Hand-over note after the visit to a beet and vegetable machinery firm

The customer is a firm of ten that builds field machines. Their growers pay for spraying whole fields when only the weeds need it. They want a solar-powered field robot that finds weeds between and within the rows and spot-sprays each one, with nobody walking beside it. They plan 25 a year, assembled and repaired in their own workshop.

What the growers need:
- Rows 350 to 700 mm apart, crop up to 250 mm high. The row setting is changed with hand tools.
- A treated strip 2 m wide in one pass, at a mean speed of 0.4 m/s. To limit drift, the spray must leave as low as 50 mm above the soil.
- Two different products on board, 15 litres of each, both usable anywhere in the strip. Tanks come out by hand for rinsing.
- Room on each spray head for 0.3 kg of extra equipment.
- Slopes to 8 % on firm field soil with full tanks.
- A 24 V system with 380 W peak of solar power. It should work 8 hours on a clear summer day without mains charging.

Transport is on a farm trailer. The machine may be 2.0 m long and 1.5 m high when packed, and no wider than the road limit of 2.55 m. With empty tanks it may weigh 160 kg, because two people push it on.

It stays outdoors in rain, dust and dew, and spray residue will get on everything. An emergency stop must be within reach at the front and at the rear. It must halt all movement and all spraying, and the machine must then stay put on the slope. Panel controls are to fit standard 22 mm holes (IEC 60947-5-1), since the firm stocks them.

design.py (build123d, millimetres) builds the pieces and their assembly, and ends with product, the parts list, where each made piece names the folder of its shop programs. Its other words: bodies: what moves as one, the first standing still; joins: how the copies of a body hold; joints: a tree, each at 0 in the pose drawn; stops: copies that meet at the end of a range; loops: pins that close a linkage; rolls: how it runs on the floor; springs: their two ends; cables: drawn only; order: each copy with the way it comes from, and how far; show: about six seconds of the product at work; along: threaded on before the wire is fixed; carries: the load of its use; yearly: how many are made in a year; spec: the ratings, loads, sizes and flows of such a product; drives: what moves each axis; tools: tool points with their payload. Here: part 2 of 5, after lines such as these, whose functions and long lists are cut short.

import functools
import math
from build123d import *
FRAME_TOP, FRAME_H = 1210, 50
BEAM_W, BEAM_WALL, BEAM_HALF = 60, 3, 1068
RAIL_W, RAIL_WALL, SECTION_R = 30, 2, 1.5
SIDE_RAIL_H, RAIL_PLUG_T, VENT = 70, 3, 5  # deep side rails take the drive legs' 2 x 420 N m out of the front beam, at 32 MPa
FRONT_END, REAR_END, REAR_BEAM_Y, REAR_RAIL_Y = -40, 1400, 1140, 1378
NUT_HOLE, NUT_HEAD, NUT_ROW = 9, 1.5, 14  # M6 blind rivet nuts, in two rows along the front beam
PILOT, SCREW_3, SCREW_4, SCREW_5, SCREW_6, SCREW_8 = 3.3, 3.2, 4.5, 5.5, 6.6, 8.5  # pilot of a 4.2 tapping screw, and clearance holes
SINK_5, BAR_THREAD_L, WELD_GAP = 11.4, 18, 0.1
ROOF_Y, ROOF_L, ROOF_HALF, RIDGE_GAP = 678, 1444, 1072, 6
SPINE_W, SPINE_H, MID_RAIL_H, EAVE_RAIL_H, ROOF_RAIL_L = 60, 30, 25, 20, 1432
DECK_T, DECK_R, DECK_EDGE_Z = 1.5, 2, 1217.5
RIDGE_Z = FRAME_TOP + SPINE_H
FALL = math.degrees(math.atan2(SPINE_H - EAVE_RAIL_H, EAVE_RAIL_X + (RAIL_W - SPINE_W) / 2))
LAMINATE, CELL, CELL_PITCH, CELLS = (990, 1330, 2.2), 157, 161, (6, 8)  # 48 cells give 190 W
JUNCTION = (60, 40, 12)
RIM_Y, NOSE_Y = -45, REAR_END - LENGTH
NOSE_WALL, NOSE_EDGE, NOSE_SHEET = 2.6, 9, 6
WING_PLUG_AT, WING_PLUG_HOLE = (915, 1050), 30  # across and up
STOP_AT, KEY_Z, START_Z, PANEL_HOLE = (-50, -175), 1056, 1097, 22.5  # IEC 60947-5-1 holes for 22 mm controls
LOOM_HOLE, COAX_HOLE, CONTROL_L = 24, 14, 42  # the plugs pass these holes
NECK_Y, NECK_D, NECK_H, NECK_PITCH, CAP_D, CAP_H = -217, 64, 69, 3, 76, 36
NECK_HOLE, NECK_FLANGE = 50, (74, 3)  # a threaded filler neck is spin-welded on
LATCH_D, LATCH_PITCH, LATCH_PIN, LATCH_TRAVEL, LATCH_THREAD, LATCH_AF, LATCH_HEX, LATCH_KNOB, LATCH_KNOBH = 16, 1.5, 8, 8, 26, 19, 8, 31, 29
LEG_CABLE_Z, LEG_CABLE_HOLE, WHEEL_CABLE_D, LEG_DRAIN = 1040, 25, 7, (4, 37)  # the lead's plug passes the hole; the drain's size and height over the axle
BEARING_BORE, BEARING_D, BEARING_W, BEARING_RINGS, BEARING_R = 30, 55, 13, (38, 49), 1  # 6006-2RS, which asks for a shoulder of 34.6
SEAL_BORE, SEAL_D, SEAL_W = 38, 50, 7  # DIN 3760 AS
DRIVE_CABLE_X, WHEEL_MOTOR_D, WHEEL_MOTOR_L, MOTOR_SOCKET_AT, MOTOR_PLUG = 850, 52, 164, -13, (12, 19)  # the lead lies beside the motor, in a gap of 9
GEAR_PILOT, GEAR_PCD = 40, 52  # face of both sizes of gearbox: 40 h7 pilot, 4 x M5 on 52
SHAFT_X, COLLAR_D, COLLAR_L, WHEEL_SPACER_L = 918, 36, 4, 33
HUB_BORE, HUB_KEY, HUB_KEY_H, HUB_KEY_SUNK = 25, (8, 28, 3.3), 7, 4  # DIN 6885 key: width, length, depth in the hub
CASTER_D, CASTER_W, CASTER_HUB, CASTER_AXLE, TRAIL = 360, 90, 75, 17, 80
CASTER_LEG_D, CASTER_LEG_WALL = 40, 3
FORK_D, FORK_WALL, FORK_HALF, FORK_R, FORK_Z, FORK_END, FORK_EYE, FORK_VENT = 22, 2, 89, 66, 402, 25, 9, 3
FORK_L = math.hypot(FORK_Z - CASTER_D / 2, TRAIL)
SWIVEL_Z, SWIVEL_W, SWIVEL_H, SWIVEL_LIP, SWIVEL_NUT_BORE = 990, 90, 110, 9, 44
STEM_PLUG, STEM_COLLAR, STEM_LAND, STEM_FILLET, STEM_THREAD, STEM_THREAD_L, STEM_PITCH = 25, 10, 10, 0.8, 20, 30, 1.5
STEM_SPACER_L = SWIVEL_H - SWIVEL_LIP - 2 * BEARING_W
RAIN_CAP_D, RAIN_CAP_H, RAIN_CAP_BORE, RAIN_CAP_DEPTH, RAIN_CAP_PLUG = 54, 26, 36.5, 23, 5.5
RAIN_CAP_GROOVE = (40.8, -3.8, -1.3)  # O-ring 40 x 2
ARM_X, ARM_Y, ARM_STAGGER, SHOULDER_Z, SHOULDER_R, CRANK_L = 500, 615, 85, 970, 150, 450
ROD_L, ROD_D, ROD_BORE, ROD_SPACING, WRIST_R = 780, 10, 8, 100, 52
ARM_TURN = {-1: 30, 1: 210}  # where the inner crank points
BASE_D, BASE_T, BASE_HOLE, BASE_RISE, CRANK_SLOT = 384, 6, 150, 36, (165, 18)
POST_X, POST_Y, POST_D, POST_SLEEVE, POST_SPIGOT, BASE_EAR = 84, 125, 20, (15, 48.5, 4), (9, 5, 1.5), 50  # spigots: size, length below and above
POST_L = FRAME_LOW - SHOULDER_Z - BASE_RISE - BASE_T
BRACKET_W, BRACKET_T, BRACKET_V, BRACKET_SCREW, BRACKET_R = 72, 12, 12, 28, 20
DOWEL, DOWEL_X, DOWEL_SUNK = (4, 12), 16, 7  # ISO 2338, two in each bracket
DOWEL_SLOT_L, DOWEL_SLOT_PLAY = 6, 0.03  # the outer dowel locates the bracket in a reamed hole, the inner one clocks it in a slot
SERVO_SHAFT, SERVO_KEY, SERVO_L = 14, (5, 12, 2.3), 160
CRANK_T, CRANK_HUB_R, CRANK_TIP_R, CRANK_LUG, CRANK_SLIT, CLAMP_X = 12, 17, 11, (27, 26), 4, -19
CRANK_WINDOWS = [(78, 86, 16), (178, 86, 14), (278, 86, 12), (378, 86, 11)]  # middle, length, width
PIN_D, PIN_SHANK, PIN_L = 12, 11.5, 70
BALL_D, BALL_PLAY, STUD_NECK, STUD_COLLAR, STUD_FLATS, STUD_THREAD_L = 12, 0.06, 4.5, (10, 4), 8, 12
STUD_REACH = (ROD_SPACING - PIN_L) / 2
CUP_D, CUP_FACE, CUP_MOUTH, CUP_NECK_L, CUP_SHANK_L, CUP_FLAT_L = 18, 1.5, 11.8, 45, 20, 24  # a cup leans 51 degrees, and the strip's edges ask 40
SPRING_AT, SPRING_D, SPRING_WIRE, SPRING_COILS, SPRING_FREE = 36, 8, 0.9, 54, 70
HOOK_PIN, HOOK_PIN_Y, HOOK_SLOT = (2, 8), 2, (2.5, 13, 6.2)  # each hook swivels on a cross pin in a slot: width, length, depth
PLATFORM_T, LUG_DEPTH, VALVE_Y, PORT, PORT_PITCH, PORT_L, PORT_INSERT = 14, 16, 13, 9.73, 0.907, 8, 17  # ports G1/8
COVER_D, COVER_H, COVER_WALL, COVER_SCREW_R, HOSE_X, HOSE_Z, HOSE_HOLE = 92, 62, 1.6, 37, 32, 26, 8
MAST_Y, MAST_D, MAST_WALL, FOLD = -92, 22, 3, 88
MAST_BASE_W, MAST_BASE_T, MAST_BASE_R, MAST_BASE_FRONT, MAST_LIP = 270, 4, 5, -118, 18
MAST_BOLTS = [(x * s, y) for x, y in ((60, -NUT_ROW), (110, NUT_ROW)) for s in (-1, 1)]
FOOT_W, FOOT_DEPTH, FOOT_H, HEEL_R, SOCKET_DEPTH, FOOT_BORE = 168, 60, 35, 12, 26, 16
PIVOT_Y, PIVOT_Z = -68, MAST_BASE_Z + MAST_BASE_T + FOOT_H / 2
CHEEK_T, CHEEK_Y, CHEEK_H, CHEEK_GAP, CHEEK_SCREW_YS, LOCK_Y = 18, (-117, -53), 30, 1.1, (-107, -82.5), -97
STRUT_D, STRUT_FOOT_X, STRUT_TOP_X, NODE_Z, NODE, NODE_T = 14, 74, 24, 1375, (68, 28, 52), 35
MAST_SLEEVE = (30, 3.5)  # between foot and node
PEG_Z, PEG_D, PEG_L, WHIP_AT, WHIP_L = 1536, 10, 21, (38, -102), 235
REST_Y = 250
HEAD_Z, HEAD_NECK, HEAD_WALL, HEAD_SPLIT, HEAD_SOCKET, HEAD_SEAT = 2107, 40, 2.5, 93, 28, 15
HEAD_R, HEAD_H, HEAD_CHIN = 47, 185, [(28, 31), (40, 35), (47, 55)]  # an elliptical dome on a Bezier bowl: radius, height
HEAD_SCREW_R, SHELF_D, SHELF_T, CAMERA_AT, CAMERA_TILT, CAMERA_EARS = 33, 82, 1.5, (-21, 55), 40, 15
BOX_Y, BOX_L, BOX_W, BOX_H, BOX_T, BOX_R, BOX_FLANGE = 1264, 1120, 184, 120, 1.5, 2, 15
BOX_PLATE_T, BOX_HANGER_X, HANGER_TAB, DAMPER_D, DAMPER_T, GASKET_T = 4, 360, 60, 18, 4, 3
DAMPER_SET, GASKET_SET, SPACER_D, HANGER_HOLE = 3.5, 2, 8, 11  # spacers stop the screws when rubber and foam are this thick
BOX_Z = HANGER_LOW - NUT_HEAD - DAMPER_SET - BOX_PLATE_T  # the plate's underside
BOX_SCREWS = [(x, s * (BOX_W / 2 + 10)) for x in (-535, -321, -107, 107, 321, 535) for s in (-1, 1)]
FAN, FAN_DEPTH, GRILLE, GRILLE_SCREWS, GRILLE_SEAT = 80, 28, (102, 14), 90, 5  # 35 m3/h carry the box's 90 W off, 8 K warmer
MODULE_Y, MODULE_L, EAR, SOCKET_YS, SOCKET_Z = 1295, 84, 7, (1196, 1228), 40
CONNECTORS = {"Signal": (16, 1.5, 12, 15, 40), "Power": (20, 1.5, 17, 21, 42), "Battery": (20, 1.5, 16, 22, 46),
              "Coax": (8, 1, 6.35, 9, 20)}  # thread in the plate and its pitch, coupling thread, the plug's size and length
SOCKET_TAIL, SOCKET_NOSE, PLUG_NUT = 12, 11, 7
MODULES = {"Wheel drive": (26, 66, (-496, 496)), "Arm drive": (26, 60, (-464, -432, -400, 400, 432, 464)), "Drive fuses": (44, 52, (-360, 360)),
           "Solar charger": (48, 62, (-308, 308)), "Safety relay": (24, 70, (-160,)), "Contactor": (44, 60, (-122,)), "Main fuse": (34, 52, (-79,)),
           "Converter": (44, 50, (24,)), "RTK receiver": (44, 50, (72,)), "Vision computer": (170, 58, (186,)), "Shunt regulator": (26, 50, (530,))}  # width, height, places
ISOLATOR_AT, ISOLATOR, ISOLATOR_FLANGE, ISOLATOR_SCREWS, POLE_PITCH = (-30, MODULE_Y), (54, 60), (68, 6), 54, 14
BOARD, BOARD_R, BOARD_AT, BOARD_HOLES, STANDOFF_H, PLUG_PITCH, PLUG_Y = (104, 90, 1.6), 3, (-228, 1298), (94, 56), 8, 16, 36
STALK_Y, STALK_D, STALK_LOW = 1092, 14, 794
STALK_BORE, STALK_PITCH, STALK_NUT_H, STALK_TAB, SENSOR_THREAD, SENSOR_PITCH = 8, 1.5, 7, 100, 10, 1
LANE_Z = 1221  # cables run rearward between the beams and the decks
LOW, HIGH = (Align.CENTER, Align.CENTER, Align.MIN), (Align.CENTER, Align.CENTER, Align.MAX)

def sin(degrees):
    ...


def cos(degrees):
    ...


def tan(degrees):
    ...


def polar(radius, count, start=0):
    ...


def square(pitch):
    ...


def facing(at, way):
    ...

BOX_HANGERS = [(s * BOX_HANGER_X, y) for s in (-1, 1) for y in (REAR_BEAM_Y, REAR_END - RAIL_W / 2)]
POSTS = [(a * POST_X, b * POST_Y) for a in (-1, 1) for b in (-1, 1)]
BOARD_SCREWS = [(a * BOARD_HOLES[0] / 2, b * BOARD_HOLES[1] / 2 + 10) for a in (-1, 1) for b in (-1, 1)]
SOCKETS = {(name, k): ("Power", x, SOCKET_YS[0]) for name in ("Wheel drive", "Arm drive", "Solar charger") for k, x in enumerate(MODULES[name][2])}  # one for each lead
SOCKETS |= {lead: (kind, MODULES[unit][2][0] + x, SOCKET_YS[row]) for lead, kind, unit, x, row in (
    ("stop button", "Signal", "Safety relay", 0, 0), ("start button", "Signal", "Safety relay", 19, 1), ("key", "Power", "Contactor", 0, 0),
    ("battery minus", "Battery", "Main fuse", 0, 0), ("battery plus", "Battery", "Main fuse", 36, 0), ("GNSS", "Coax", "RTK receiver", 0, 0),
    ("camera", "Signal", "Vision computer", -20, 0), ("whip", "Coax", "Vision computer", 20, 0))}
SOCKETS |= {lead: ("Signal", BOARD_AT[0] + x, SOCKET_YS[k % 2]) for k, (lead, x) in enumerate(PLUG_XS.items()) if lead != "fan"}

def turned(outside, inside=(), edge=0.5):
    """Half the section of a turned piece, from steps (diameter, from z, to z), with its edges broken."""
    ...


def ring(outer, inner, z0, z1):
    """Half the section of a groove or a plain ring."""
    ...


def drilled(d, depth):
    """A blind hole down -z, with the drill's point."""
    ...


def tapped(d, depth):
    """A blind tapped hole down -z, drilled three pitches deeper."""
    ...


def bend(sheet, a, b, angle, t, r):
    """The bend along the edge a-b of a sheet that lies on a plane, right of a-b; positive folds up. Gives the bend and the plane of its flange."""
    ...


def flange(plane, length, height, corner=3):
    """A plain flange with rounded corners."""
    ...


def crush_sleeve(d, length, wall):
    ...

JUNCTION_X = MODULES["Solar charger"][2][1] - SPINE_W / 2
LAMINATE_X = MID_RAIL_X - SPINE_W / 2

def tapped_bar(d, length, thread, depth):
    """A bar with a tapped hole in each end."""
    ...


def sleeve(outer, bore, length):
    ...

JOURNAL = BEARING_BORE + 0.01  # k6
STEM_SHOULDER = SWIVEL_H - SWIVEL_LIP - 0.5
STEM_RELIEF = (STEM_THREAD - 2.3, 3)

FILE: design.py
def make_caster_stem():
    """Its origin lies on the shoulder under the lower bearing."""
    under = -STEM_LAND - STEM_COLLAR
    with BuildPart() as stem:
        revolve(turned([(CASTER_LEG_D - 2 * CASTER_LEG_WALL - 0.3, under - STEM_PLUG, under), (CASTER_LEG_D, under, -STEM_LAND), (SEAL_BORE, -STEM_LAND, 0),
                        (JOURNAL, 0, STEM_SHOULDER), (STEM_THREAD, 0, STEM_SHOULDER + STEM_THREAD_L)]), Axis.Z)
        fillet(stem.edges().filter_by(GeomType.CIRCLE).filter_by(lambda e: abs(e.arc_center.Z) < 0.01).sort_by(SortBy.RADIUS)[0], STEM_FILLET)
        revolve(ring(STEM_THREAD, STEM_RELIEF[0], STEM_SHOULDER, STEM_SHOULDER + STEM_RELIEF[1]), Axis.Z, mode=Mode.SUBTRACT)
    return stem.part


def make_stem_spacer():
    return sleeve(COLLAR_D, BEARING_BORE + 0.2, STEM_SPACER_L)


def make_bearing_spacer():
    return sleeve(BEARING_D - 0.2, BEARING_RINGS[1], STEM_SPACER_L - 0.1)


def make_rain_cap():
    with BuildPart() as cap:
        revolve(turned([(SWIVEL_NUT_BORE - 0.2, -RAIN_CAP_PLUG, 0), (RAIN_CAP_D, 0, RAIN_CAP_H)], [(RAIN_CAP_BORE, -RAIN_CAP_PLUG, RAIN_CAP_DEPTH)]), Axis.Z)
        revolve(ring(SWIVEL_NUT_BORE, *RAIN_CAP_GROOVE), Axis.Z, mode=Mode.SUBTRACT)
    return cap.part


CASTER_LEG_L = SWIVEL_Z - STEM_LAND - STEM_COLLAR - FORK_Z


def make_caster_leg():
    with BuildPart() as leg:
        revolve(ring(CASTER_LEG_D, CASTER_LEG_D - 2 * CASTER_LEG_WALL, 0, CASTER_LEG_L), Axis.Z)
        Cylinder(FORK_D / 2 + WELD_GAP, 2 * CASTER_LEG_D, rotation=(0, 90, 0), mode=Mode.SUBTRACT)
    return leg.part


def make_caster_fork():
    """Its origin is the middle of the crown; the blades hang to -z."""
    end = FORK_END / 2 - FORK_L
    with BuildPart() as fork:
        with BuildLine(Plane.XZ):
            FilletPolyline((-FORK_HALF, end), (-FORK_HALF, 0), (FORK_HALF, 0), (FORK_HALF, end), radius=FORK_R)
        with BuildSketch(Plane.XY.offset(end)):
            with Locations((-FORK_HALF, 0)):
                Circle(FORK_D / 2)
                Circle(FORK_D / 2 - FORK_WALL, mode=Mode.SUBTRACT)
        sweep()
    return fork.part


def make_fork_end():
    with BuildPart() as end:
        Box(FORK_END, FORK_END, FORK_END)
        with Locations(Plane.YZ):
            Hole(FORK_EYE / 2)
        Cylinder(FORK_VENT / 2, FORK_END, align=LOW, mode=Mode.SUBTRACT)  # vents the fork for welding
    return end.part


AXLE_L = 2 * FORK_HALF - FORK_END
AXLE_SPACER_L = (AXLE_L - CASTER_HUB) / 2


def make_caster_axle():
    return tapped_bar(CASTER_AXLE - 0.04, AXLE_L, 8, BAR_THREAD_L)


def make_axle_spacer():
    return sleeve(22, CASTER_AXLE + 0.2, AXLE_SPACER_L)


# ---------------------------------------------------------------- delta arms

ARM_ANGLES, BRACKET_THREAD_L = (0, 120, 240), 12
BRACKET_SCREWS, BRACKET_DOWELS = ([Rot(0, 0, a) * Pos(SHOULDER_R + s * x, BRACKET_V + BRACKET_T / 2) for a in ARM_ANGLES for s in (-1, 1)] for x in (BRACKET_SCREW, DOWEL_X))
BASE_POSTS = [Rot(0, 0, -ARM_TURN[-1]) * Pos(x, y - ARM_STAGGER) for x, y in POSTS]
DOWEL_SLOTS, DOWEL_HOLES = BRACKET_DOWELS[::2], BRACKET_DOWELS[1::2]
DOWEL_SLOT = (DOWEL_SLOT_L, DOWEL[0] + DOWEL_SLOT_PLAY)


def arm_base_blank():
    with BuildPart() as blank:
        with BuildSketch() as outline:
            Circle(BASE_D / 2)
            for post in BASE_POSTS:
                if post.position.length > BASE_D / 2:  # an ear reaches out to it
                    SlotCenterPoint(post.position / 2, post.position, BASE_EAR)
            fillet(outline.vertices().filter_by(lambda v: abs(math.hypot(v.X, v.Y) - BASE_D / 2) < 0.01 and v.Y < -1), BASE_EAR / 4)
            Circle(BASE_HOLE / 2, mode=Mode.SUBTRACT)
            with PolarLocations(CRANK_SLOT[0] + 30, len(ARM_ANGLES)):
                SlotOverall(60, CRANK_SLOT[1], mode=Mode.SUBTRACT)
            with Locations(*BRACKET_SCREWS):
                Circle(SCREW_5 / 2, mode=Mode.SUBTRACT)
        extrude(amount=BASE_T)
    return blank.part


def make_arm_base():
    with BuildPart() as base:
        add(arm_base_blank())
        with BuildSketch():
            for spots, d in ((DOWEL_HOLES, DOWEL[0]), (BASE_POSTS, POST_SPIGOT[0])):
                with Locations(*spots):
                    Circle(d / 2)
            with Locations(*DOWEL_SLOTS):
                SlotOverall(*DOWEL_SLOT)
        extrude(amount=BASE_T, mode=Mode.SUBTRACT)
    return base.part


def make_arm_post():
    d, below, above = POST_SPIGOT
    with BuildPart() as post:
        revolve(turned([(POST_D, 0, POST_L), (d - 0.05, -below, POST_L + above)]), Axis.Z)
        with Locations(facing((0, 0, -below), (0, 0, -1)), facing((0, 0, POST_L + above), (0, 0, 1))):
            add(tapped(6, BAR_THREAD_L), mode=Mode.SUBTRACT)
    return post.part


def make_motor_bracket():
    with BuildPart() as bracket:
        with BuildSketch() as outline:
            Rectangle(BRACKET_W, 2 * BASE_RISE)
            fillet(outline.vertices().group_by(Axis.Y)[0], BRACKET_R)
            Circle(GEAR_PILOT / 2, mode=Mode.SUBTRACT)
            with PolarLocations(GEAR_PCD / 2, 4, 45):
                Circle(SCREW_5 / 2, mode=Mode.SUBTRACT)
        extrude(amount=BRACKET_T)
        chamfer(bracket.edges().filter_by(GeomType.CIRCLE).filter_by(lambda e: e.is_closed and e.radius > GEAR_PILOT / 4), 0.4)
        with Locations(*[facing((s * BRACKET_SCREW, BASE_RISE, BRACKET_T / 2), (0, 1, 0)) for s in (-1, 1)]):
            add(tapped(5, BRACKET_THREAD_L), mode=Mode.SUBTRACT)
        with Locations(*[facing((s * DOWEL_X, BASE_RISE, BRACKET_T / 2), (0, 1, 0)) for s in (-1, 1)]):
            add(drilled(DOWEL[0], DOWEL_SUNK + 2), mode=Mode.SUBTRACT)
    return bracket.part


def crank_outline():
    lean = math.degrees(math.asin((CRANK_HUB_R - CRANK_TIP_R) / CRANK_L))
    flank = [(r * sin(lean) + x, r * cos(lean)) for x, r in ((0, CRANK_HUB_R), (CRANK_L, CRANK_TIP_R))]
    lug = [(-CRANK_LUG[0], CRANK_LUG[1] / 2), (-CRANK_HUB_R + 5, CRANK_LUG[1] / 2)]
    with BuildSketch() as outline:
        with BuildLine():
            Polyline(*[(x, -y) for x, y in (lug + flank)[::-1]], *lug, *flank)
            ThreePointArc(flank[1], (CRANK_L + CRANK_TIP_R, 0), (flank[1][0], -flank[1][1]))
        make_face()
        fillet(outline.vertices().filter_by_position(Axis.X, -CRANK_HUB_R, CRANK_HUB_R), 8)
        fillet(outline.vertices().group_by(Axis.X)[0], 2)
    return outline.sketch


def make_crank():
    """Drawn from the shoulder along x; z is the shoulder's axis."""
    with BuildPart() as crank:
        with BuildSketch():
            add(crank_outline())
            for middle, length, width in CRANK_WINDOWS:
                with Locations((middle, 0)):
                    SlotOverall(length, width, mode=Mode.SUBTRACT)
            Circle(SERVO_SHAFT / 2, mode=Mode.SUBTRACT)
            Rectangle(SERVO_SHAFT / 2 + SERVO_KEY[2], SERVO_KEY[0], align=(Align.MIN, Align.CENTER), mode=Mode.SUBTRACT)
            Rectangle(2 * CRANK_LUG[0], CRANK_SLIT, align=(Align.MAX, Align.CENTER), mode=Mode.SUBTRACT)
            with Locations((CRANK_L, 0)):
                Circle(PIN_D / 2, mode=Mode.SUBTRACT)
        extrude(amount=CRANK_T / 2, both=True, dir=(0, 0, 1))
        with Locations(facing((CLAMP_X, 0, 0), (0, 1, 0))):
            Hole(5 / 2)  # M5 in the far jaw
            Cylinder(SCREW_5 / 2, CRANK_LUG[1], align=LOW, mode=Mode.SUBTRACT)
    return crank.part


def make_cross_pin():
    with BuildPart() as pin:
        revolve(turned([(PIN_SHANK, -PIN_L / 2, PIN_L / 2), (PIN_D + 0.04, -CRANK_T / 2, CRANK_T / 2), (PIN_D + 2, CRANK_T / 2, CRANK_T / 2 + 3)], edge=0.3), Axis.Z)
        with Locations(*[facing((0, 0, s * PIN_L / 2), (0, 0, s)) for s in (-1, 1)]):
            add(tapped(5, STUD_THREAD_L + 2), mode=Mode.SUBTRACT)
    return pin.part


STUD_RELIEF, STUD_FILLET = (3.8, 1.5), 1.2


def ball_stud_section():
    r, seat = (BALL_D - BALL_PLAY) / 2, -STUD_REACH
    with BuildSketch(Plane.XZ) as section:
        Circle(r)
        for d, z0, z1 in ((STUD_NECK, seat, 0), (STUD_COLLAR[0], seat, seat + STUD_COLLAR[1]), (5, seat - STUD_THREAD_L, seat)):
            with Locations((0, z0)):
                Rectangle(d, z1 - z0, align=(Align.CENTER, Align.MIN))
        split(bisect_by=Plane.YZ)
        split(bisect_by=facing((0, r - 0.4, 0), (0, -1, 0)))
        fillet(section.vertices().filter_by(lambda v: abs(v.X - STUD_NECK / 2) < 0.01 and seat < v.Y < 0), STUD_FILLET)
        chamfer(section.vertices().group_by(Axis.Y)[0].sort_by(Axis.X)[-1], 0.6)
    return section.sketch


def make_ball_stud():
    """Its origin is the ball's centre; the M5 shank points to -z."""
    with BuildPart() as stud:
        revolve(ball_stud_section(), Axis.Z)
        revolve(ring(5, STUD_RELIEF[0], -STUD_REACH - STUD_RELIEF[1], -STUD_REACH), Axis.Z, mode=Mode.SUBTRACT)
        with Locations(*[(0, s * (STUD_FLATS / 2 + 2), STUD_COLLAR[1] / 2 - STUD_REACH) for s in (-1, 1)]):
            Box(BALL_D, 4, STUD_COLLAR[1] + 1, mode=Mode.SUBTRACT)
    return stud.part


CUP_SHANK_D = ROD_BORE - 0.2  # leaves room for the epoxy
HOOK_SEAT = facing((-HOOK_PIN[1] / 2, HOOK_PIN_Y, SPRING_AT), (1, 0, 0)).location


def ball_cup_section():
    with BuildSketch(Plane.XZ) as section:
        Circle(CUP_D / 2)
        Rectangle(ROD_D, CUP_NECK_L, align=(Align.CENTER, Align.MIN))
        Rectangle(CUP_SHANK_D, CUP_NECK_L + CUP_SHANK_L, align=(Align.CENTER, Align.MIN))
        split(bisect_by=Plane.YZ)
        split(bisect_by=facing((0, 0.5 - CUP_D / 2, 0), (0, 1, 0)))
        chamfer(section.vertices().group_by(Axis.Y)[-1].sort_by(Axis.X)[-1], 0.6)
    return section.sketch


def make_ball_cup():
    """Its origin is the ball's centre, its shank points to +z and its mouth to +y. The mouth is a little under the ball's size, and snaps over it."""
    with BuildPart() as cup:
        revolve(ball_cup_section(), Axis.Z)
        with BuildSketch(Plane((0, ROD_D / 2, SPRING_AT), x_dir=(0, 0, 1), z_dir=(0, -1, 0))):
            SlotOverall(HOOK_SLOT[1], HOOK_SLOT[0])
        extrude(amount=HOOK_SLOT[2], mode=Mode.SUBTRACT)
        with Locations(HOOK_SEAT):
            Hole(HOOK_PIN[0] / 2)
        with Locations((0, CUP_FACE, CUP_FLAT_L)):
            Box(2 * CUP_D, CUP_D, 2 * CUP_D, align=(Align.CENTER, Align.MIN, Align.MAX), mode=Mode.SUBTRACT)
        Sphere(BALL_D / 2, rotation=(90, 0, 0), mode=Mode.SUBTRACT)
        with Locations(facing((0, 0, 0), (0, 1, 0))):
            Cylinder(CUP_MOUTH / 2, CUP_D, align=LOW, mode=Mode.SUBTRACT)
    return cup.part


SPRING_L = ROD_SPACING - 2 * HOOK_PIN_Y + HOOK_PIN[0] + 2 * SPRING_WIRE  # each hook goes round a cup's pin


def make_rod_spring():
    """A tension spring that pulls with 9 N. Its coils and long hooks are drawn as one tube"""
    with BuildPart() as spring:
        revolve(ring(SPRING_D, SPRING_D - 2 * SPRING_WIRE, 0, SPRING_L), Axis.Z)
    return spring.part


PLATFORM_STUDS = [Rot(0, 0, a) * facing((WRIST_R, s * PIN_L / 2, 0), (0, s, 0)).location for a in ARM_ANGLES for s in (-1, 1)]
COVER_SCREWS = polar(COVER_SCREW_R, 3, 60)
EXTRA_HOLES = polar(WRIST_R, len(ARM_ANGLES))  # for the head's extra equipment, midway between the studs


def make_platform():
    corners = [(WRIST_R + a * LUG_DEPTH / 2, b * PIN_L / 2) for a, b in ((-1, -1), (1, -1), (1, 1), (-1, 1))]
    with BuildPart() as platform:
        with BuildSketch() as outline:
            Polygon(*[(x * cos(a) - y * sin(a), x * sin(a) + y * cos(a)) for a in ARM_ANGLES for x, y in corners], align=None)
            rings = outline.vertices().group_by(lambda v: round(math.hypot(v.X, v.Y), 2))
            fillet(rings[0], 5.5)
            fillet(rings[-1], 2)
            with GridLocations(0, 2 * VALVE_Y, 1, 2):
                Circle(PORT_INSERT / 2, mode=Mode.SUBTRACT)
            with Locations(*COVER_SCREWS):
                Circle(SCREW_3 / 2, mode=Mode.SUBTRACT)
            with Locations(*EXTRA_HOLES):
                Circle(5 / 2, mode=Mode.SUBTRACT)  # M5
        extrude(amount=PLATFORM_T / 2, both=True)
        with Locations(*PLATFORM_STUDS):
            add(tapped(5, STUD_THREAD_L + 2), mode=Mode.SUBTRACT)
    return platform.part


def make_valve_cover():
    with BuildPart() as cover:
        Cylinder(COVER_D / 2, COVER_H, align=LOW)
        chamfer(cover.edges().group_by(Axis.Z)[-1], 2)
        with BuildSketch():
            Circle(COVER_D / 2 - COVER_WALL)
            with PolarLocations(COVER_SCREW_R + 4, 3, 60):
                SlotOverall(16, 8, mode=Mode.SUBTRACT)
        extrude(amount=COVER_H - 2 * COVER_WALL, mode=Mode.SUBTRACT)
        with Locations(*COVER_SCREWS):
            Hole(2.3 / 2, 14)
        with Locations(*[(HOSE_X, k * VALVE_Y) for k in (-1, 0, 1)]):
            Hole(HOSE_HOLE / 2)  # for the grommets of the hoses and the valves' lead
    return cover.part


# ---------------------------------------------------------------- mast

CHEEK_X = FOOT_W / 2 + CHEEK_GAP + CHEEK_T / 2


def make_mast_base():
    back = BEAM_W / 2 - 4
    with BuildPart() as base:
        with BuildSketch() as outline:
            with Locations((0, MAST_BASE_FRONT)):
                Rectangle(MAST_BASE_W, back - MAST_BASE_FRONT, align=(Align.CENTER, Align.MIN))
            with Locations((0, RIM_Y)):
                Rectangle(SPINE_W + 16, BEAM_W * 2, align=(Align.CENTER, Align.MIN), mode=Mode.SUBTRACT)
            fillet(outline.vertices().filter_by(lambda v: v.Y > MAST_BASE_FRONT + 1), 5)
            with Locations(*MAST_BOLTS):
                Circle(SCREW_6 / 2, mode=Mode.SUBTRACT)
            with Locations((0, MAST_Y)):
                Circle(LOOM_HOLE / 2, mode=Mode.SUBTRACT)
            with Locations(WHIP_AT):
                Circle(COAX_HOLE / 2, mode=Mode.SUBTRACT)
            with Locations(*[(s * CHEEK_X, y) for s in (-1, 1) for y in CHEEK_SCREW_YS]):
                Circle(SCREW_5 / 2, mode=Mode.SUBTRACT)
        extrude(amount=MAST_BASE_T)
        knee, plane = bend(Plane.XY, (MAST_BASE_W / 2, MAST_BASE_FRONT), (-MAST_BASE_W / 2, MAST_BASE_FRONT), -90, MAST_BASE_T, MAST_BASE_R)
        add(knee)
        extrude(flange(plane, MAST_BASE_W, MAST_LIP, 10), MAST_BASE_T)
    return base.part


LOCK_DROP, LOCK_PITCH, CHEEK_BORE, CHEEK_THREAD_L = 2, 1.5, 12, 10  # the lock's pin lies LOCK_DROP under the pivot


def make_mast_cheek():
    """Drawn round the pivot: x rearward, y up."""
    with BuildPart() as cheek:
        with BuildSketch() as outline:
            with Locations((CHEEK_Y[0] - PIVOT_Y, -FOOT_H / 2)):
                Rectangle(CHEEK_Y[1] - CHEEK_Y[0], CHEEK_H, align=Align.MIN)
            fillet(outline.vertices().group_by(Axis.Y)[-1], 8)
            with Locations((0, 0), (LOCK_Y - PIVOT_Y, -LOCK_DROP)):
                Circle(CHEEK_BORE / 2, mode=Mode.SUBTRACT)  # the bush's seat, H7, and M12 x 1.5 for the lock
        extrude(amount=CHEEK_T / 2, both=True)
        with Locations(*[facing((y - PIVOT_Y, -FOOT_H / 2, 0), (0, -1, 0)) for y in CHEEK_SCREW_YS]):
            add(tapped(5, CHEEK_THREAD_L), mode=Mode.SUBTRACT)
    return cheek.part


MAST_FIT = MAST_D + 0.25
WHIP_THREAD, WHIP_PITCH, WHIP_THREAD_L, FOOT_SCREW_Z, PIVOT_THREAD_L, LOCK_HOLE = 12, 1.5, 12, 5, 15, (6.4, 8)
TRIM_AT, TRIM_THREAD_L = (-WHIP_AT[0], WHIP_AT[1] - PIVOT_Y), 15  # a set screw is turned down on the base until the lock's pin has no play


def make_mast_foot():
    """Drawn round the pivot. Its flat underside stops on the base when the mast stands."""
    with BuildPart() as foot:
        with BuildSketch(Plane.YZ) as section:
            with Locations((HEEL_R, 0)):
                Rectangle(FOOT_DEPTH, FOOT_H, align=(Align.MAX, Align.CENTER))
            fillet(section.vertices().group_by(Axis.X)[-1], HEEL_R)
        extrude(amount=FOOT_W / 2, both=True)
        with Locations((0, MAST_Y - PIVOT_Y, FOOT_H / 2)):
            CounterBoreHole(FOOT_BORE / 2, MAST_FIT / 2, SOCKET_DEPTH)
        with Locations(*[facing((s * FOOT_W / 2, 0, 0), (s, 0, 0)) for s in (-1, 1)]):
            add(tapped(8, PIVOT_THREAD_L), mode=Mode.SUBTRACT)
        with Locations(facing((FOOT_W / 2, LOCK_Y - PIVOT_Y, -LOCK_DROP), (1, 0, 0))):
            add(drilled(*LOCK_HOLE), mode=Mode.SUBTRACT)
        with Locations(facing((0, MAST_Y - PIVOT_Y, FOOT_SCREW_Z), (0, -1, 0))):
            Cylinder(6 / 2, FOOT_DEPTH, align=LOW, mode=Mode.SUBTRACT)  # M6 set screw
        with Locations((WHIP_AT[0], WHIP_AT[1] - PIVOT_Y, FOOT_H / 2)):
            CounterBoreHole((WHIP_THREAD - WHIP_PITCH) / 2, WHIP_THREAD / 2, WHIP_THREAD_L)  # M12 x 1.5, with a way through for the coax and its plug
        with Locations((*TRIM_AT, FOOT_H / 2)):
            Hole(6 / 2)  # M6
            add(drilled(SCREW_6, FOOT_H - TRIM_THREAD_L), mode=Mode.SUBTRACT)
    return foot.part


STRUT_RISE = NODE_Z - PIVOT_Z - FOOT_H / 2
STRUT_L, STRUT_LEAN = math.hypot(STRUT_RISE, STRUT_FOOT_X - STRUT_TOP_X), math.degrees(math.atan2(STRUT_FOOT_X - STRUT_TOP_X, STRUT_RISE))


def make_mast_strut():
    with BuildPart() as strut:
        Cylinder(STRUT_D / 2, 3 * STRUT_L)
        level = (sin(STRUT_LEAN), 0, cos(STRUT_LEAN))
        split(bisect_by=facing((0, 0, 0), level), keep=Keep.TOP)
        split(bisect_by=facing((0, 0, STRUT_L), level), keep=Keep.BOTTOM)
    return strut.part


def make_mast_sleeve():
    return crush_sleeve(MAST_SLEEVE[0], STRUT_RISE, MAST_SLEEVE[1])


def make_mast_node():
    """Drawn from the middle of its underside, with y up the mast."""
    with BuildPart() as node:
        with BuildSketch() as outline:
            Polygon((-NODE[0] / 2, 0), (NODE[0] / 2, 0), (NODE[1] / 2, NODE[2]), (-NODE[1] / 2, NODE[2]), align=None)
            fillet(outline.vertices(), 1)
        extrude(amount=NODE_T / 2, both=True)
        with Locations(Plane.XZ):
            Hole(MAST_FIT / 2)
        with Locations((0, NODE[2] / 2)):
            Cylinder(6 / 2, NODE_T, align=LOW, mode=Mode.SUBTRACT)  # M6 set screw
    return node.part


MAST_Z = PIVOT_Z + FOOT_H / 2 - SOCKET_DEPTH
MAST_L = HEAD_Z + HEAD_SOCKET - MAST_Z
MAST_SCREW_ZS, CONE_SEAT = (PIVOT_Z + FOOT_SCREW_Z, NODE_Z + NODE[2] / 2), 4  # cone points sit in two holes of the tube, and clock the camera


def make_mast_tube():
    with BuildPart() as tube:
        revolve(ring(MAST_D, MAST_D - 2 * MAST_WALL, 0, MAST_L), Axis.Z)
        with Locations(facing((0, 0, PEG_Z - MAST_Z), (1, 0, 0))):
            Cylinder(4 / 2, MAST_D, align=LOW, mode=Mode.SUBTRACT)  # M4
        with Locations(facing((0, 0, MAST_L - HEAD_SOCKET / 2), (0, 1, 0))):
            Cylinder(PILOT / 2, MAST_D, align=LOW, mode=Mode.SUBTRACT)
        with Locations(*[facing((0, 0, z - MAST_Z), (0, -1, 0)) for z in MAST_SCREW_ZS]):
            Cylinder(CONE_SEAT / 2, MAST_D, align=LOW, mode=Mode.SUBTRACT)
    return tube.part


def make_mast_peg():
    with BuildPart() as peg:
        revolve(turned([(PEG_D, 0, PEG_L)]), Axis.Z)
        Hole(SCREW_4 / 2)
    return peg.part


@functools.cache
def head_body(inset):
    bowl = [(r - inset * cos(a), z + inset * sin(a)) for (r, z), a in zip(HEAD_CHIN + [(HEAD_R, HEAD_SPLIT)], (72, 45, 0, 0))]
    with BuildPart() as body:
        with BuildSketch(Plane.XZ):
            with BuildLine():
                Bezier(*bowl)
                add(Edge.make_ellipse(HEAD_R - inset, HEAD_H - HEAD_SPLIT - inset, Plane((0, HEAD_SPLIT, 0)), 0, 90))
                Polyline((0, HEAD_H - inset), (0, bowl[0][1]), bowl[0])
            make_face()
        revolve(axis=Axis.Z)
    return body.part


HEAD_SCREWS = polar(HEAD_SCREW_R, 3, 90)
CAMERA_SEAT = Plane((0, *CAMERA_AT), x_dir=(1, 0, 0), z_dir=(0, sin(CAMERA_TILT), cos(CAMERA_TILT)))  # it looks along -z
HEAD_SCREW_Z = HEAD_SPLIT - 5


def make_head_cup():
    with BuildPart() as cup:
        add(head_body(0))
        with BuildPart(mode=Mode.SUBTRACT):
            add(head_body(HEAD_WALL))
            with Locations(*HEAD_SCREWS):
                Cylinder(5.5, HEAD_SPLIT + 1, align=LOW, mode=Mode.SUBTRACT)
            with Locations(CAMERA_SEAT):
                Box(2 * CAMERA_EARS + 8, 22, 40, align=HIGH, mode=Mode.SUBTRACT)
        split(bisect_by=Plane.XY.offset(HEAD_SPLIT), keep=Keep.BOTTOM)
        with BuildSketch(Plane.XZ):  # the lip that centres the dome
            lip = SHELF_D / 2 + 1
            Polygon((lip, HEAD_SPLIT - 2), (lip + 3, HEAD_SPLIT - 7), (lip + 3, HEAD_SPLIT), (lip + 2.1, HEAD_SPLIT), (lip + 2.1, HEAD_SPLIT + 4), (lip, HEAD_SPLIT + 4), align=None)
        revolve(axis=Axis.Z)
        Cylinder(HEAD_NECK / 2, HEAD_CHIN[0][1] + 1, align=LOW)
        Cylinder(MAST_D / 2 + 0.15, HEAD_SOCKET, align=LOW, mode=Mode.SUBTRACT)
        Cylinder(MAST_D / 2 - MAST_WALL, HEAD_CHIN[0][1] + 2 * HEAD_WALL, align=LOW, mode=Mode.SUBTRACT)
        with Locations(facing((0, HEAD_NECK / 2, HEAD_SOCKET / 2), (0, 1, 0))):
            CounterBoreHole(SCREW_4 / 2, 4.5, HEAD_NECK / 2 - HEAD_SEAT, HEAD_NECK / 2)
        with Locations(*HEAD_SCREWS):
            Cylinder(SCREW_3 / 2, HEAD_SPLIT, align=LOW, mode=Mode.SUBTRACT)
            Cylinder(7 / 2, HEAD_SCREW_Z, align=LOW, mode=Mode.SUBTRACT)
        with Locations(CAMERA_SEAT):
            Cylinder(16.4 / 2, 40, align=HIGH, mode=Mode.SUBTRACT)
            with GridLocations(2 * CAMERA_EARS, 0, 2, 1):
                Cylinder(2.3 / 2, 8.5, align=HIGH, mode=Mode.SUBTRACT)
    return cup.part


def make_head_dome():
    with BuildPart() as dome:
        add(head_body(0))
        with BuildPart(mode=Mode.SUBTRACT):
            add(head_body(HEAD_WALL))
            with Locations(*[(x, y, HEAD_SPLIT + SHELF_T) for x, y in HEAD_SCREWS]):
                Cylinder(4, HEAD_SPLIT, align=LOW, mode=Mode.SUBTRACT)
        split(bisect_by=Plane.XY.offset(HEAD_SPLIT), keep=Keep.TOP)
        with Locations(*[(x, y, HEAD_SPLIT) for x, y in HEAD_SCREWS]):
            Cylinder(2.3 / 2, 14, align=LOW, mode=Mode.SUBTRACT)
    return dome.part


ANTENNA_SCREWS, COAX_Y = polar(16, 2), 16


def make_antenna_shelf():
    with BuildPart() as shelf:
        with BuildSketch():
            Circle(SHELF_D / 2)
            with Locations(*HEAD_SCREWS, *ANTENNA_SCREWS):
                Circle(3.4 / 2, mode=Mode.SUBTRACT)
            with Locations((0, COAX_Y)):
                Circle(CONNECTORS["Coax"][3] / 2 + 0.5, mode=Mode.SUBTRACT)
        extrude(amount=SHELF_T)
    return shelf.part


# ---------------------------------------------------------------- electronics box

MODULE_SCREWS = [(x, MODULE_Y + s * (MODULE_L / 2 + EAR)) for _, _, xs in MODULES.values() for x in xs for s in (-1, 1)]

BOARD_POSTS = [(BOARD_AT[0] - x, BOARD_AT[1] + y) for x, y in BOARD_SCREWS]
BOX_RIM = (BOX_L + 2 * (BOX_T + BOX_R + BOX_FLANGE), BOX_W + 2 * (BOX_T + BOX_R + BOX_FLANGE))
ISOLATOR_BOLTS = [(ISOLATOR_AT[0] + x, ISOLATOR_AT[1] + y) for x, y in square(ISOLATOR_SCREWS)]


def make_box_plate():
    """All the electronics hang under this plate, and all the leads plug into its top. Drawn from the box's middle."""
    front = BOX_Y - BOX_RIM[1] / 2
    holes = [(BOX_HANGERS, HANGER_HOLE), (MODULE_SCREWS + ISOLATOR_BOLTS, 4), (BOARD_POSTS, 3), ([(0, STALK_Y)], STALK_D + 0.3), ([ISOLATOR_AT], ISOLATOR[0] + 1)]
    with BuildPart() as plate:
        with BuildSketch() as outline:
            with Locations((0, -BOX_Y)):
                with Locations((0, front)):
                    Rectangle(BOX_RIM[0], REAR_END - front, align=(Align.CENTER, Align.MIN))
                    Rectangle(STALK_TAB, front - STALK_Y + 18, align=(Align.CENTER, Align.MAX))
                    with GridLocations(2 * BOX_HANGER_X, 0, 2, 1):
                        Rectangle(HANGER_TAB, front - REAR_BEAM_Y + 18, align=(Align.CENTER, Align.MAX))
                fillet(outline.vertices(), 8)
                for spots, d in holes + [([(x, y)], CONNECTORS[kind][0]) for kind, x, y in SOCKETS.values()]:
                    with Locations(*spots):
                        Circle(d / 2, mode=Mode.SUBTRACT)
            with Locations(*BOX_SCREWS):
                Circle(4 / 2, mode=Mode.SUBTRACT)
        extrude(amount=BOX_PLATE_T)
    return plate.part


BOX_FLOOR = BOX_Z - GASKET_SET - BOX_H
REAR_STOP_AT = (0, 26)  # across, and up from the cover's floor
REAR_STOP_SEAT = Plane((REAR_STOP_AT[0], BOX_Y + BOX_W / 2 + BOX_T, BOX_FLOOR + REAR_STOP_AT[1]), x_dir=(1, 0, 0), z_dir=(0, 1, 0))
VENT_SEATS = [Plane((s * (BOX_L / 2 + BOX_T), 0, BOX_H / 2), x_dir=(0, s, 0), z_dir=(s, 0, 0)).location for s in (-1, 1)]  # air goes in on the left, and out on the right


def make_box_cover():
    """Its corners are sealed with polyurethane after coating, which is not drawn"""
    knee_size = BOX_T + BOX_R
    x, y, height = BOX_L / 2 - BOX_R, BOX_W / 2 - BOX_R, BOX_H - 2 * knee_size
    with BuildPart() as cover:
        Box(2 * x, 2 * y, BOX_T, align=LOW)
        for a, b in (((-x + 2, y), (x - 2, y)), ((x, y - 2), (x, 2 - y)), ((x - 2, -y), (2 - x, -y)), ((-x, 2 - y), (-x, y - 2))):
            knee, wall = bend(Plane.XY, a, b, 90, BOX_T, BOX_R)
            add(knee)
            length, wing = math.dist(a, b), BOX_R + 1.7
            with BuildSketch(wall):
                Polygon((0, 0), (length, 0), (length + wing, wing), (length + wing, height), (-wing, height), (-wing, wing), align=None)
            extrude(amount=BOX_T)
            knee, plane = bend(wall, (-wing, height), (length + wing, height), -90, BOX_T, BOX_R)
            add(knee)
            extrude(flange(plane, length + 2 * wing, BOX_FLANGE), BOX_T)
        with Locations(*BOX_SCREWS):
            Hole(SCREW_4 / 2)
        with Locations(facing((REAR_STOP_AT[0], BOX_W / 2, REAR_STOP_AT[1]), (0, 1, 0))):
            Hole(PANEL_HOLE / 2, 2 * BOX_T)
        with BuildSketch(*VENT_SEATS):
            RectangleRounded(FAN + 1, FAN + 1, 5)
            with Locations(*square(GRILLE_SCREWS)):
                Circle(PILOT / 2)
        extrude(amount=-BOX_T, mode=Mode.SUBTRACT)
    return cover.part


def make_box_gasket():
    with BuildPart() as gasket:
        with BuildSketch():
            RectangleRounded(*BOX_RIM, 8)
            RectangleRounded(BOX_L, BOX_W, 3, mode=Mode.SUBTRACT)
            with Locations(*BOX_SCREWS):
                Circle(SPACER_D / 2, mode=Mode.SUBTRACT)
        extrude(amount=GASKET_T)
    return gasket.part


def make_box_damper():
    with BuildPart() as damper:
        revolve(ring(DAMPER_D, SPACER_D, 0, DAMPER_T), Axis.Z)
    return damper.part


def make_controller_board():
    with BuildPart() as board:
        with BuildSketch():
            RectangleRounded(BOARD[0], BOARD[1], BOARD_R)
            with Locations(*BOARD_SCREWS):
                Circle(SCREW_3 / 2, mode=Mode.SUBTRACT)
        extrude(amount=BOARD[2])
    return board.part


STALK_L, STALK_TOP, STALK_THREAD_L, SENSOR_THREAD_L = BOX_Z - STALK_LOW, BOX_PLATE_T + STALK_NUT_H + 2, 25, 10


def make_sensor_stalk():
    """Two nuts clamp it to the plate at z = 0: M14 x 1.5 above, M10 x 1 inside its lower end."""
    with BuildPart() as stalk:
        revolve(turned([(STALK_D, -STALK_L, STALK_TOP)], [(STALK_BORE, -STALK_L, STALK_TOP), (SENSOR_THREAD, -STALK_L, SENSOR_THREAD_L - STALK_L)], 0.3), Axis.Z)
    return stalk.part


# ---------------------------------------------------------------- standard parts

def shank(d, length):
    with BuildPart() as part:
        Cylinder(d / 2, length, align=HIGH)
        chamfer(part.edges().group_by(Axis.Z)[0], min(0.12 * d, 0.6))
    return part.part


def hexagon(across, z0, z1):
    """A hexagon with its corners turned off."""
    with BuildPart() as part:
        with BuildSketch(Plane.XY.offset(z0)):
            RegularPolygon(across / 2, 6, major_radius=False)
        extrude(amount=z1 - z0)
        with BuildSketch(Plane.XZ):
            edge = 0.062 * across
            Polygon((0, z0), (across / 2, z0), (0.58 * across, z0 + edge), (0.58 * across, z1 - edge), (across / 2, z1), (0, z1), align=None)
        revolve(axis=Axis.Z, mode=Mode.INTERSECT)
    return part.part


def socket(across, top, depth):
    with BuildPart() as part:
        with BuildSketch(Plane.XY.offset(top)):
            RegularPolygon(across / 2, 6, major_radius=False)
        extrude(amount=-depth)
    return part.part


def dome(d, rim, height, flat):
    with BuildPart() as part:
        with BuildSketch(Plane.XZ):
            with BuildLine():
                Polyline((flat / 2, height), (0, height), (0, 0), (d / 2, 0), (d / 2, rim))
                SagittaArc((d / 2, rim), (flat / 2, height), -0.04 * d)
            make_face()
        revolve(axis=Axis.Z)
    return part.part


def make_cap_screw(d, length):  # ISO 4762
    head, key = {4: (7, 3), 5: (8.5, 4), 6: (10, 5), 8: (13, 6)}[d]
    with BuildPart() as screw:
        Cylinder(head / 2, d, align=LOW)
        chamfer(screw.edges().group_by(Axis.Z)[-1], 0.08 * d)
        add(shank(d, length))
        add(socket(key, d, 0.55 * d), mode=Mode.SUBTRACT)
    return screw.part


def make_button_screw(d, length):  # ISO 7380
    head, key = {3: (5.7, 2), 4: (7.6, 2.5), 5: (9.5, 3), 6: (10.5, 4), 8: (14, 5)}[d]
    with BuildPart() as screw:
        add(dome(head, 0.12 * d, 0.55 * d, 1.25 * key))
        add(shank(d, length))
        add(socket(key, 0.55 * d, 0.33 * d), mode=Mode.SUBTRACT)
    return screw.part


def make_countersunk_screw(d, length):  # ISO 10642
    with BuildPart() as screw:
        add(shank(d, length))
        Cone(d / 2, 1.12 * d, 0.62 * d, align=HIGH)
        add(socket(0.6 * d, 0, 0.44 * d), mode=Mode.SUBTRACT)
    return screw.part


def make_hexagon_bolt(d, length):  # ISO 4017
    across, height = {8: (13, 5.3), 10: (16, 6.4)}[d]
    with BuildPart() as bolt:
        add(hexagon(across, 0, height))
        add(shank(d, length))
    return bolt.part


def make_set_screw(d, length):  # ISO 4026
    with BuildPart() as screw:
        add(shank(d, length))
        add(socket(d / 2, 0, d / 2), mode=Mode.SUBTRACT)
    return screw.part


CONE_SCREW_L, CONE_TIP = 8, 1.5


def make_cone_screw():  # ISO 4027, M6
    with BuildPart() as screw:
        Cylinder(6 / 2, CONE_SCREW_L, align=HIGH)
        chamfer(screw.edges().group_by(Axis.Z)[0], (6 - CONE_TIP) / 2)
        add(socket(3, 0, 3), mode=Mode.SUBTRACT)
    return screw.part


def make_pin(d, length):
    with BuildPart() as pin:
        revolve(turned([(d, 0, length)], edge=0.1 * d), Axis.Z)
    return pin.part


def make_tapping_screw(d, length):  # ISO 7049
    with BuildPart() as screw:
        add(dome(1.9 * d, 0.48 * d, 0.83 * d, 1.2 * d))
        Cylinder(d / 2, length - 0.8 * d, align=HIGH)
        with Locations((0, 0, -length)):
            Cone(0.1 * d, d / 2, 0.8 * d, align=LOW)
        with Locations(*[Pos(0, 0, 0.83 * d) * Rot(0, 0, a) for a in (0, 90)]):
            Box(d, 0.2 * d, 0.45 * d, align=HIGH, mode=Mode.SUBTRACT)
    return screw.part


def make_lock_nut(d):  # ISO 7040
    across, metal, height = {8: (13, 6.8, 9.2), 20: (30, 18, 24)}[d]
    with BuildPart() as nut:
        add(hexagon(across, 0, metal))
        with Locations((0, 0, metal)):
            Cone(0.47 * across, 0.4 * across, height - metal, align=LOW)
        Hole(d / 2)
    return nut.part


def make_stalk_nut():  # ISO 8675, M14 x 1.5
    with BuildPart() as nut:
        add(hexagon(21, 0, STALK_NUT_H))
        Hole(STALK_D / 2)
    return nut.part


def make_washer(bore, d, t):
    with BuildPart() as washer:
        revolve(ring(d, bore, 0, t), Axis.Z)
    return washer.part


def make_rivet_nut():  # M6, flat head, drawn before it is set
    with BuildPart() as nut:
        revolve(turned([(13, 0, NUT_HEAD), (NUT_HOLE - 0.1, -14, 0)], [(6, -14, NUT_HEAD), (6.4, -7.5, NUT_HEAD)], 0.3), Axis.Z)
    return nut.part


def make_standoff():  # M3 x 8, male and female
    with BuildPart() as standoff:
        add(hexagon(5.5, 0, STANDOFF_H))
        add(shank(3, 6))
        with Locations((0, 0, STANDOFF_H)):
            Hole(3 / 2, 6)
    return standoff.part


def make_bearing_inner_ring():
    with BuildPart() as inner:
        revolve(turned([(BEARING_RINGS[0], 0, BEARING_W)], [(BEARING_BORE, 0, BEARING_W)], 0), Axis.Z)
        chamfer(inner.edges().filter_by(GeomType.CIRCLE).group_by(SortBy.RADIUS)[0], BEARING_R)
    return inner.part


def make_bearing_outer_ring():
    with BuildPart() as outer:
        revolve(turned([(BEARING_D, 0, BEARING_W)], [(BEARING_RINGS[0] + 0.2, 0, BEARING_W), (BEARING_RINGS[1], 0, 0.3), (BEARING_RINGS[1], BEARING_W - 0.3, BEARING_W)], 0.3), Axis.Z)
    return outer.part


def make_shaft_seal():
    """Its air side lies on z = 0."""
    r, h, w = SEAL_BORE / 2, (SEAL_D - SEAL_BORE) / 2, SEAL_W
    case = [(0.93, 0), (1, 0.1), (1, 0.9), (0.93, 1), (0.76, 1), (0.72, 0.95), (0.72, 0.28)]
    lip = [(0.3, 0.28), (0.25, 0.42), (0.3, 0.56), (0.3, 0.76), (0.36, 0.8), (0.36, 0.88), (0.3, 0.95), (0.23, 0.95), (0, 0.72), (0.205, 0.28), (0.2, 0.18), (0, 0.1), (0, 0.04), (0.22, 0)]
    with BuildPart() as seal:
        with BuildSketch(Plane.XZ):
            Polygon(*[(r + a * h, b * w) for a, b in case], *[(r + a * w, b * w) for a, b in lip], align=None)
        revolve(axis=Axis.Z)
    return seal.part


def make_o_ring(bore):
    with BuildPart() as o_ring:
        Torus(bore / 2 + 1, 1)
    return o_ring.part


def parallel_key(width, length, plane, height=None):
    with BuildPart() as key:
        with BuildSketch(plane):
            SlotOverall(length, width)
        extrude(amount=height or width)
    return key.part


def make_hub_key():
    return parallel_key(HUB_KEY[0], HUB_KEY[1], Plane.XY, HUB_KEY_H)


def make_pivot_bush():  # 10 x 12 x 15, flange 18
    with BuildPart() as bush:
        revolve(turned([(18, 0, 1), (12, -14, 0)], [(10.05, -14, 1)], 0.2), Axis.Z)
    return bush.part


def make_pivot_screw():  # ISO 7379, 10 x 20, M8
    with BuildPart() as screw:
        revolve(turned([(8, -13, -2.8), (6.25, -2.8, 0), (9.98, 0, 20), (16, 20, 27)], edge=0.3), Axis.Z)
        add(socket(5, 27, 4.2), mode=Mode.SUBTRACT)
    return screw.part


LOCK_PIN, LOCK_TRAVEL = 6, 6


def make_lock_body():  # index plunger M12 x 1.5
    with BuildPart() as body:
        add(shank(12, CHEEK_T))
        add(hexagon(14, 0, 7))
        Hole(LOCK_PIN / 2 + 0.03)
    return body.part


def make_lock_plunger():
    with BuildPart() as plunger:
        revolve(turned([(LOCK_PIN - 0.02, -CHEEK_T - LOCK_TRAVEL, 8), (15, 7, 20), (25, 19, 31)]), Axis.Z)
        fillet(plunger.edges().group_by(Axis.Z)[-1], 1)
    return plunger.part


def make_latch_body():
    with BuildPart() as body:
        Cylinder(LATCH_D / 2, LATCH_THREAD, align=(Align.CENTER, Align.CENTER, Align.MAX))
        chamfer(body.edges().group_by(Axis.Z)[0], 0.6 * LATCH_PITCH)
        with BuildSketch():
            RegularPolygon(LATCH_AF / 2, 6, major_radius=False)
        extrude(amount=LATCH_HEX)
        Cylinder(LATCH_PIN / 2 + 0.03, 4 * LATCH_THREAD, mode=Mode.SUBTRACT)
    return body.part


def make_latch_plunger():
    low, r = LATCH_HEX + 0.3, LATCH_KNOB / 2  # the knob's underside
    with BuildPart() as plunger:
        with Locations((0, 0, -LATCH_THREAD - LATCH_TRAVEL)):
            Cylinder(LATCH_PIN / 2, LATCH_THREAD + LATCH_TRAVEL + low + 1, align=(Align.CENTER, Align.CENTER, Align.MIN))
        chamfer(plunger.edges().group_by(Axis.Z)[0], 0.08 * LATCH_PIN)
        with BuildSketch(Plane.XZ):
            with BuildLine():
                neck = Spline((0.62 * r, low), (0.94 * r, low + 0.55 * LATCH_KNOBH), tangents=((-0.1, 1), (1, 0.9)))
                rim = ThreePointArc(neck @ 1, (r, low + 0.65 * LATCH_KNOBH), (0.93 * r, low + 0.76 * LATCH_KNOBH))
                crown = Spline(rim @ 1, (0, low + LATCH_KNOBH), tangents=((-0.6, 0.5), (-1, 0)))
                Polyline(crown @ 1, (0, low), neck @ 0)
            make_face()
        revolve(axis=Axis.Z)
    return plunger.part


def make_mast_rest():
    """A rubber foot, on which the folded mast lies."""
    with BuildPart() as rest:
        Cone(10, 9, REST_H, align=LOW)
        with Locations((0, 0, REST_H)):
            CounterBoreHole(SCREW_4 / 2, 4.5, REST_H - 4)
    return rest.part


REST_Z = RIDGE_Z + DECK_T + (SPINE_W - RIDGE_GAP) / 2 * tan(FALL)
REST_H = round(PIVOT_Z + (PIVOT_Y - MAST_Y - MAST_D / 2) / sin(FOLD) + (REST_Y + 9 - PIVOT_Y) / tan(FOLD) - REST_Z, 1)


def make_panel_socket(kind):
    """Its sealing flange lies on z = 0, and its pigtail leaves below. The contacts are not drawn"""
    d, _, coupling, _, _ = CONNECTORS[kind]
    with BuildPart() as body:
        add(shank(d, SOCKET_TAIL))
        add(hexagon(d + 3, 0, SOCKET_NOSE - PLUG_NUT - 0.5))
        Cylinder(coupling / 2, SOCKET_NOSE, align=LOW)
        with Locations((0, coupling / 4, SOCKET_NOSE)):  # the keyway
            Box(1.4, 1.4, 4, align=HIGH, mode=Mode.SUBTRACT)
        with Locations((0, 0, -SOCKET_TAIL)):
            Cylinder(0.3 * d, 6, align=LOW, mode=Mode.SUBTRACT)
    return body.part


def make_cable_plug(kind):
    """The socket's face lies on z = 0."""
    _, _, coupling, d, length = CONNECTORS[kind]
    top = length - PLUG_NUT
    with BuildPart() as plug:
        revolve(turned([(d, -PLUG_NUT, top / 2), (0.75 * d, 0, top)], [(coupling, -PLUG_NUT, 0), (0.48 * d, top - 6, top)], 0.3), Axis.Z)
        with Locations((0, coupling / 4)):  # the key
            Box(1.2, 1.2, 3, align=HIGH)
    return plug.part


def make_motor_plug():
    """An angled plug, drawn as the straight one; its lead leaves along x."""
    _, _, coupling, d, _ = CONNECTORS["Power"]
    with BuildPart() as plug:
        revolve(turned([(d, -PLUG_NUT, MOTOR_PLUG[0] + 2)], [(coupling, -PLUG_NUT, 0)]), Axis.Z)
        with Locations((0, coupling / 4)):  # the key
            Box(1.2, 1.2, 3, align=HIGH)
        with Locations(facing((MOTOR_PLUG[1], 0, MOTOR_PLUG[0] / 2), (1, 0, 0))):
            Cylinder(MOTOR_PLUG[0] / 2 - 0.5, MOTOR_PLUG[1], align=HIGH)
            Hole(WHEEL_CABLE_D / 2 + 0.1, 6)
    return plug.part


def make_grommet(hole, bore, wall):
    with BuildPart() as grommet:
        revolve(turned([(hole + 4, 0, 1.5), (hole, -wall, 0), (hole + min(2, hole / 8), -wall - 1.5, -wall)], [(bore, -10, 10)], 0.3), Axis.Z)
    return grommet.part


def make_wing_plug():
    """A blind grommet: a bead round a sunken skin."""
    with BuildPart() as plug:
        revolve(turned([(WING_PLUG_HOLE + 6, 0, 3), (WING_PLUG_HOLE, -NOSE_WALL, 0), (WING_PLUG_HOLE + 2, -NOSE_WALL - 2, -NOSE_WALL)], [(WING_PLUG_HOLE - 6, -2, 3)], 0), Axis.Z)
        fillet(plug.edges().group_by(Axis.Z)[-1], 1.2)
    return plug.part


def make_rail_plug():
    """Its ribs are drawn plain"""
    with BuildPart() as plug:
        with BuildSketch():
            RectangleRounded(RAIL_W, SIDE_RAIL_H, SECTION_R)
        extrude(amount=RAIL_PLUG_T)
        Box(RAIL_W - 2 * BEAM_WALL, SIDE_RAIL_H - 2 * BEAM_WALL, 14, align=HIGH)
        Box(RAIL_W - 2 * BEAM_WALL - 4, SIDE_RAIL_H - 2 * BEAM_WALL - 4, 14, align=HIGH, mode=Mode.SUBTRACT)
    return plug.part


CLIP_SIZES, CLIP_PAD, CLIP_RISE = (4.5, 7, 10), (14, 26, 2), LANE_Z - FRAME_TOP  # the pad bears a battery core that hangs from it


def make_cable_clip(d):
    """Self-adhesive. A cable snaps in from above, along y at the height of the lanes."""
    with BuildPart() as clip:
        Box(*CLIP_PAD, align=LOW)
        with BuildSketch(Plane.XZ):
            Rectangle(4, CLIP_RISE, align=(Align.CENTER, Align.MIN))
            with Locations((0, CLIP_RISE)):
                Circle(d / 2 + 1.5)
                Circle(d / 2, mode=Mode.SUBTRACT)
                Rectangle(0.6 * d, d, align=(Align.CENTER, Align.MIN), mode=Mode.SUBTRACT)
        extrude(amount=3, both=True)
    return clip.part


CRANK_TIE_AT, ROD_TIES_AT, LINE_D, LINE_PITCH, CRANK_LINE_V, ROD_LINE_V = 328, (150, 390, 630), 4, 4.8, -10, 7.5  # three lines run down each arm
PIN_LINE_V, PIN_TIE_SLANT = -21, 45  # they lie flat on the elbow's cross pin, and so pass under the spine


def cable_tie(corners, lock):
    """A tie 3.6 wide, drawn tight round these corners, with its lock."""
    with BuildPart() as tie:
        with BuildSketch():
            inside = Polygon(*corners, align=None)
            offset(amount=1)
            with Locations(lock):
                Rectangle(4, 5, align=(Align.MAX, Align.CENTER))
            add(inside, mode=Mode.SUBTRACT)
        extrude(amount=1.8, both=True)
    return tie.part


def make_crank_tie():
    """x runs against the shoulder's axis."""
    top, side, lines = CRANK_HUB_R - (CRANK_HUB_R - CRANK_TIP_R) * (CRANK_TIE_AT - 2) / CRANK_L, CRANK_T / 2, LINE_D / 2 - CRANK_LINE_V
    return cable_tie([(-side, -top), (side, -top), (lines, -LINE_PITCH - LINE_D), (lines, LINE_PITCH + LINE_D), (side, top), (-side, top)], (-side, 0))


def make_rod_tie():
    r, lines, wide = ROD_D / 2, ROD_LINE_V + LINE_D / 2, LINE_PITCH + LINE_D / 2 + 0.5
    round_rod = polar(r / cos(15), 12, 15)[3:9]
    return cable_tie(round_rod + [(ROD_LINE_V - 1, -wide), (lines, -wide), (lines, wide), (ROD_LINE_V - 1, wide)], (-r, 0))


def make_pin_tie():
    """It goes aslant round the cross pin and the lines that cross it."""
    r, wide = PIN_SHANK / 2, (LINE_PITCH + LINE_D / 2) / cos(PIN_TIE_SLANT) + 2
    return cable_tie([(-r, wide / 2), (-r, -wide / 2), (0, -wide), (r + LINE_D, -wide), (r + LINE_D, wide), (0, wide)], (-r, 0))


def make_hole_bush(d):
    """It goes into a hole of the mast's base from below."""
    with BuildPart() as bush:
        revolve(turned([(d + 3, 0, 1.5), (d, 0.2 - MAST_BASE_T, 0)], [(d - 3, -MAST_BASE_T, 1.5)], 0.3), Axis.Z)
    return bush.part


def make_control_body(collar, rise):
    """The fixed part of a 22 mm control, with its contact block. Its collar seats on z = 0."""
    with BuildPart() as body:
        Cylinder(collar / 2, rise, align=LOW)
        fillet(body.edges().group_by(Axis.Z)[-1], 1.2)
        Cylinder(22 / 2, 14, align=HIGH)
        with Locations((0, 0, -14)):
            Box(15, 15, CONTROL_L - 14, align=HIGH)
        with Locations((0, 0, rise)):
            Hole(18.3 / 2, 6)
    return body.part


def make_control_nut():
    with BuildPart() as nut:
        Cylinder(29 / 2, 6, align=LOW)
        with PolarLocations(29 / 2, 12):
            Cylinder(1.4, 6, align=LOW, mode=Mode.SUBTRACT)
        Hole(22 / 2)
    return nut.part


STOP_TRAVEL = 5


def make_stop_head():
    with BuildPart() as head:
        with Locations((0, 0, 20)):
            Cylinder(40 / 2, 19, align=LOW)
        fillet(head.edges().group_by(Axis.Z)[-1], 9.5)
        fillet(head.edges().group_by(Axis.Z)[0], 1.5)
        with Locations((0, 0, 10)):
            Cylinder(18 / 2, 12, align=LOW)
    return head.part


def make_key_barrel():
    with BuildPart() as barrel:
        revolve(turned([(18, 1, 7.5)]), Axis.Z)
        with Locations((0, 0, 7.5)):
            Box(2, 9, 8, mode=Mode.SUBTRACT)
    return barrel.part


def make_start_cap():
    with BuildPart() as cap:
        revolve(turned([(18, 1, 5)]), Axis.Z)
    return cap.part


# ---------------------------------------------------------------- bought units

def make_solar_laminate():
    with BuildPart() as laminate:
        Box(*LAMINATE, align=LOW)
        with BuildSketch(Plane.XY.offset(LAMINATE[2])):
            with BuildSketch(mode=Mode.PRIVATE) as cell:
                Rectangle(CELL, CELL)
                chamfer(cell.vertices(), 12)
            with GridLocations(CELL_PITCH, CELL_PITCH, *CELLS):
                add(cell.sketch)
        extrude(amount=0.3)
        with Locations((JUNCTION_X - LAMINATE_X, 0)):
            Box(*JUNCTION, align=HIGH)
    return laminate.part


def make_filler_neck():
    """Its flange lies on z = 0, and a pilot centres it in the tank's hole."""
    with BuildPart() as neck:
        revolve(turned([(NECK_HOLE - 0.4, -3, 0), (NECK_FLANGE[0], 0, NECK_FLANGE[1]), (NECK_D, NECK_FLANGE[1], NECK_H)],
                       [(NECK_HOLE - 6, -3, NECK_FLANGE[1]), (NECK_D - 8, NECK_FLANGE[1], NECK_H)]), Axis.Z)
    return neck.part
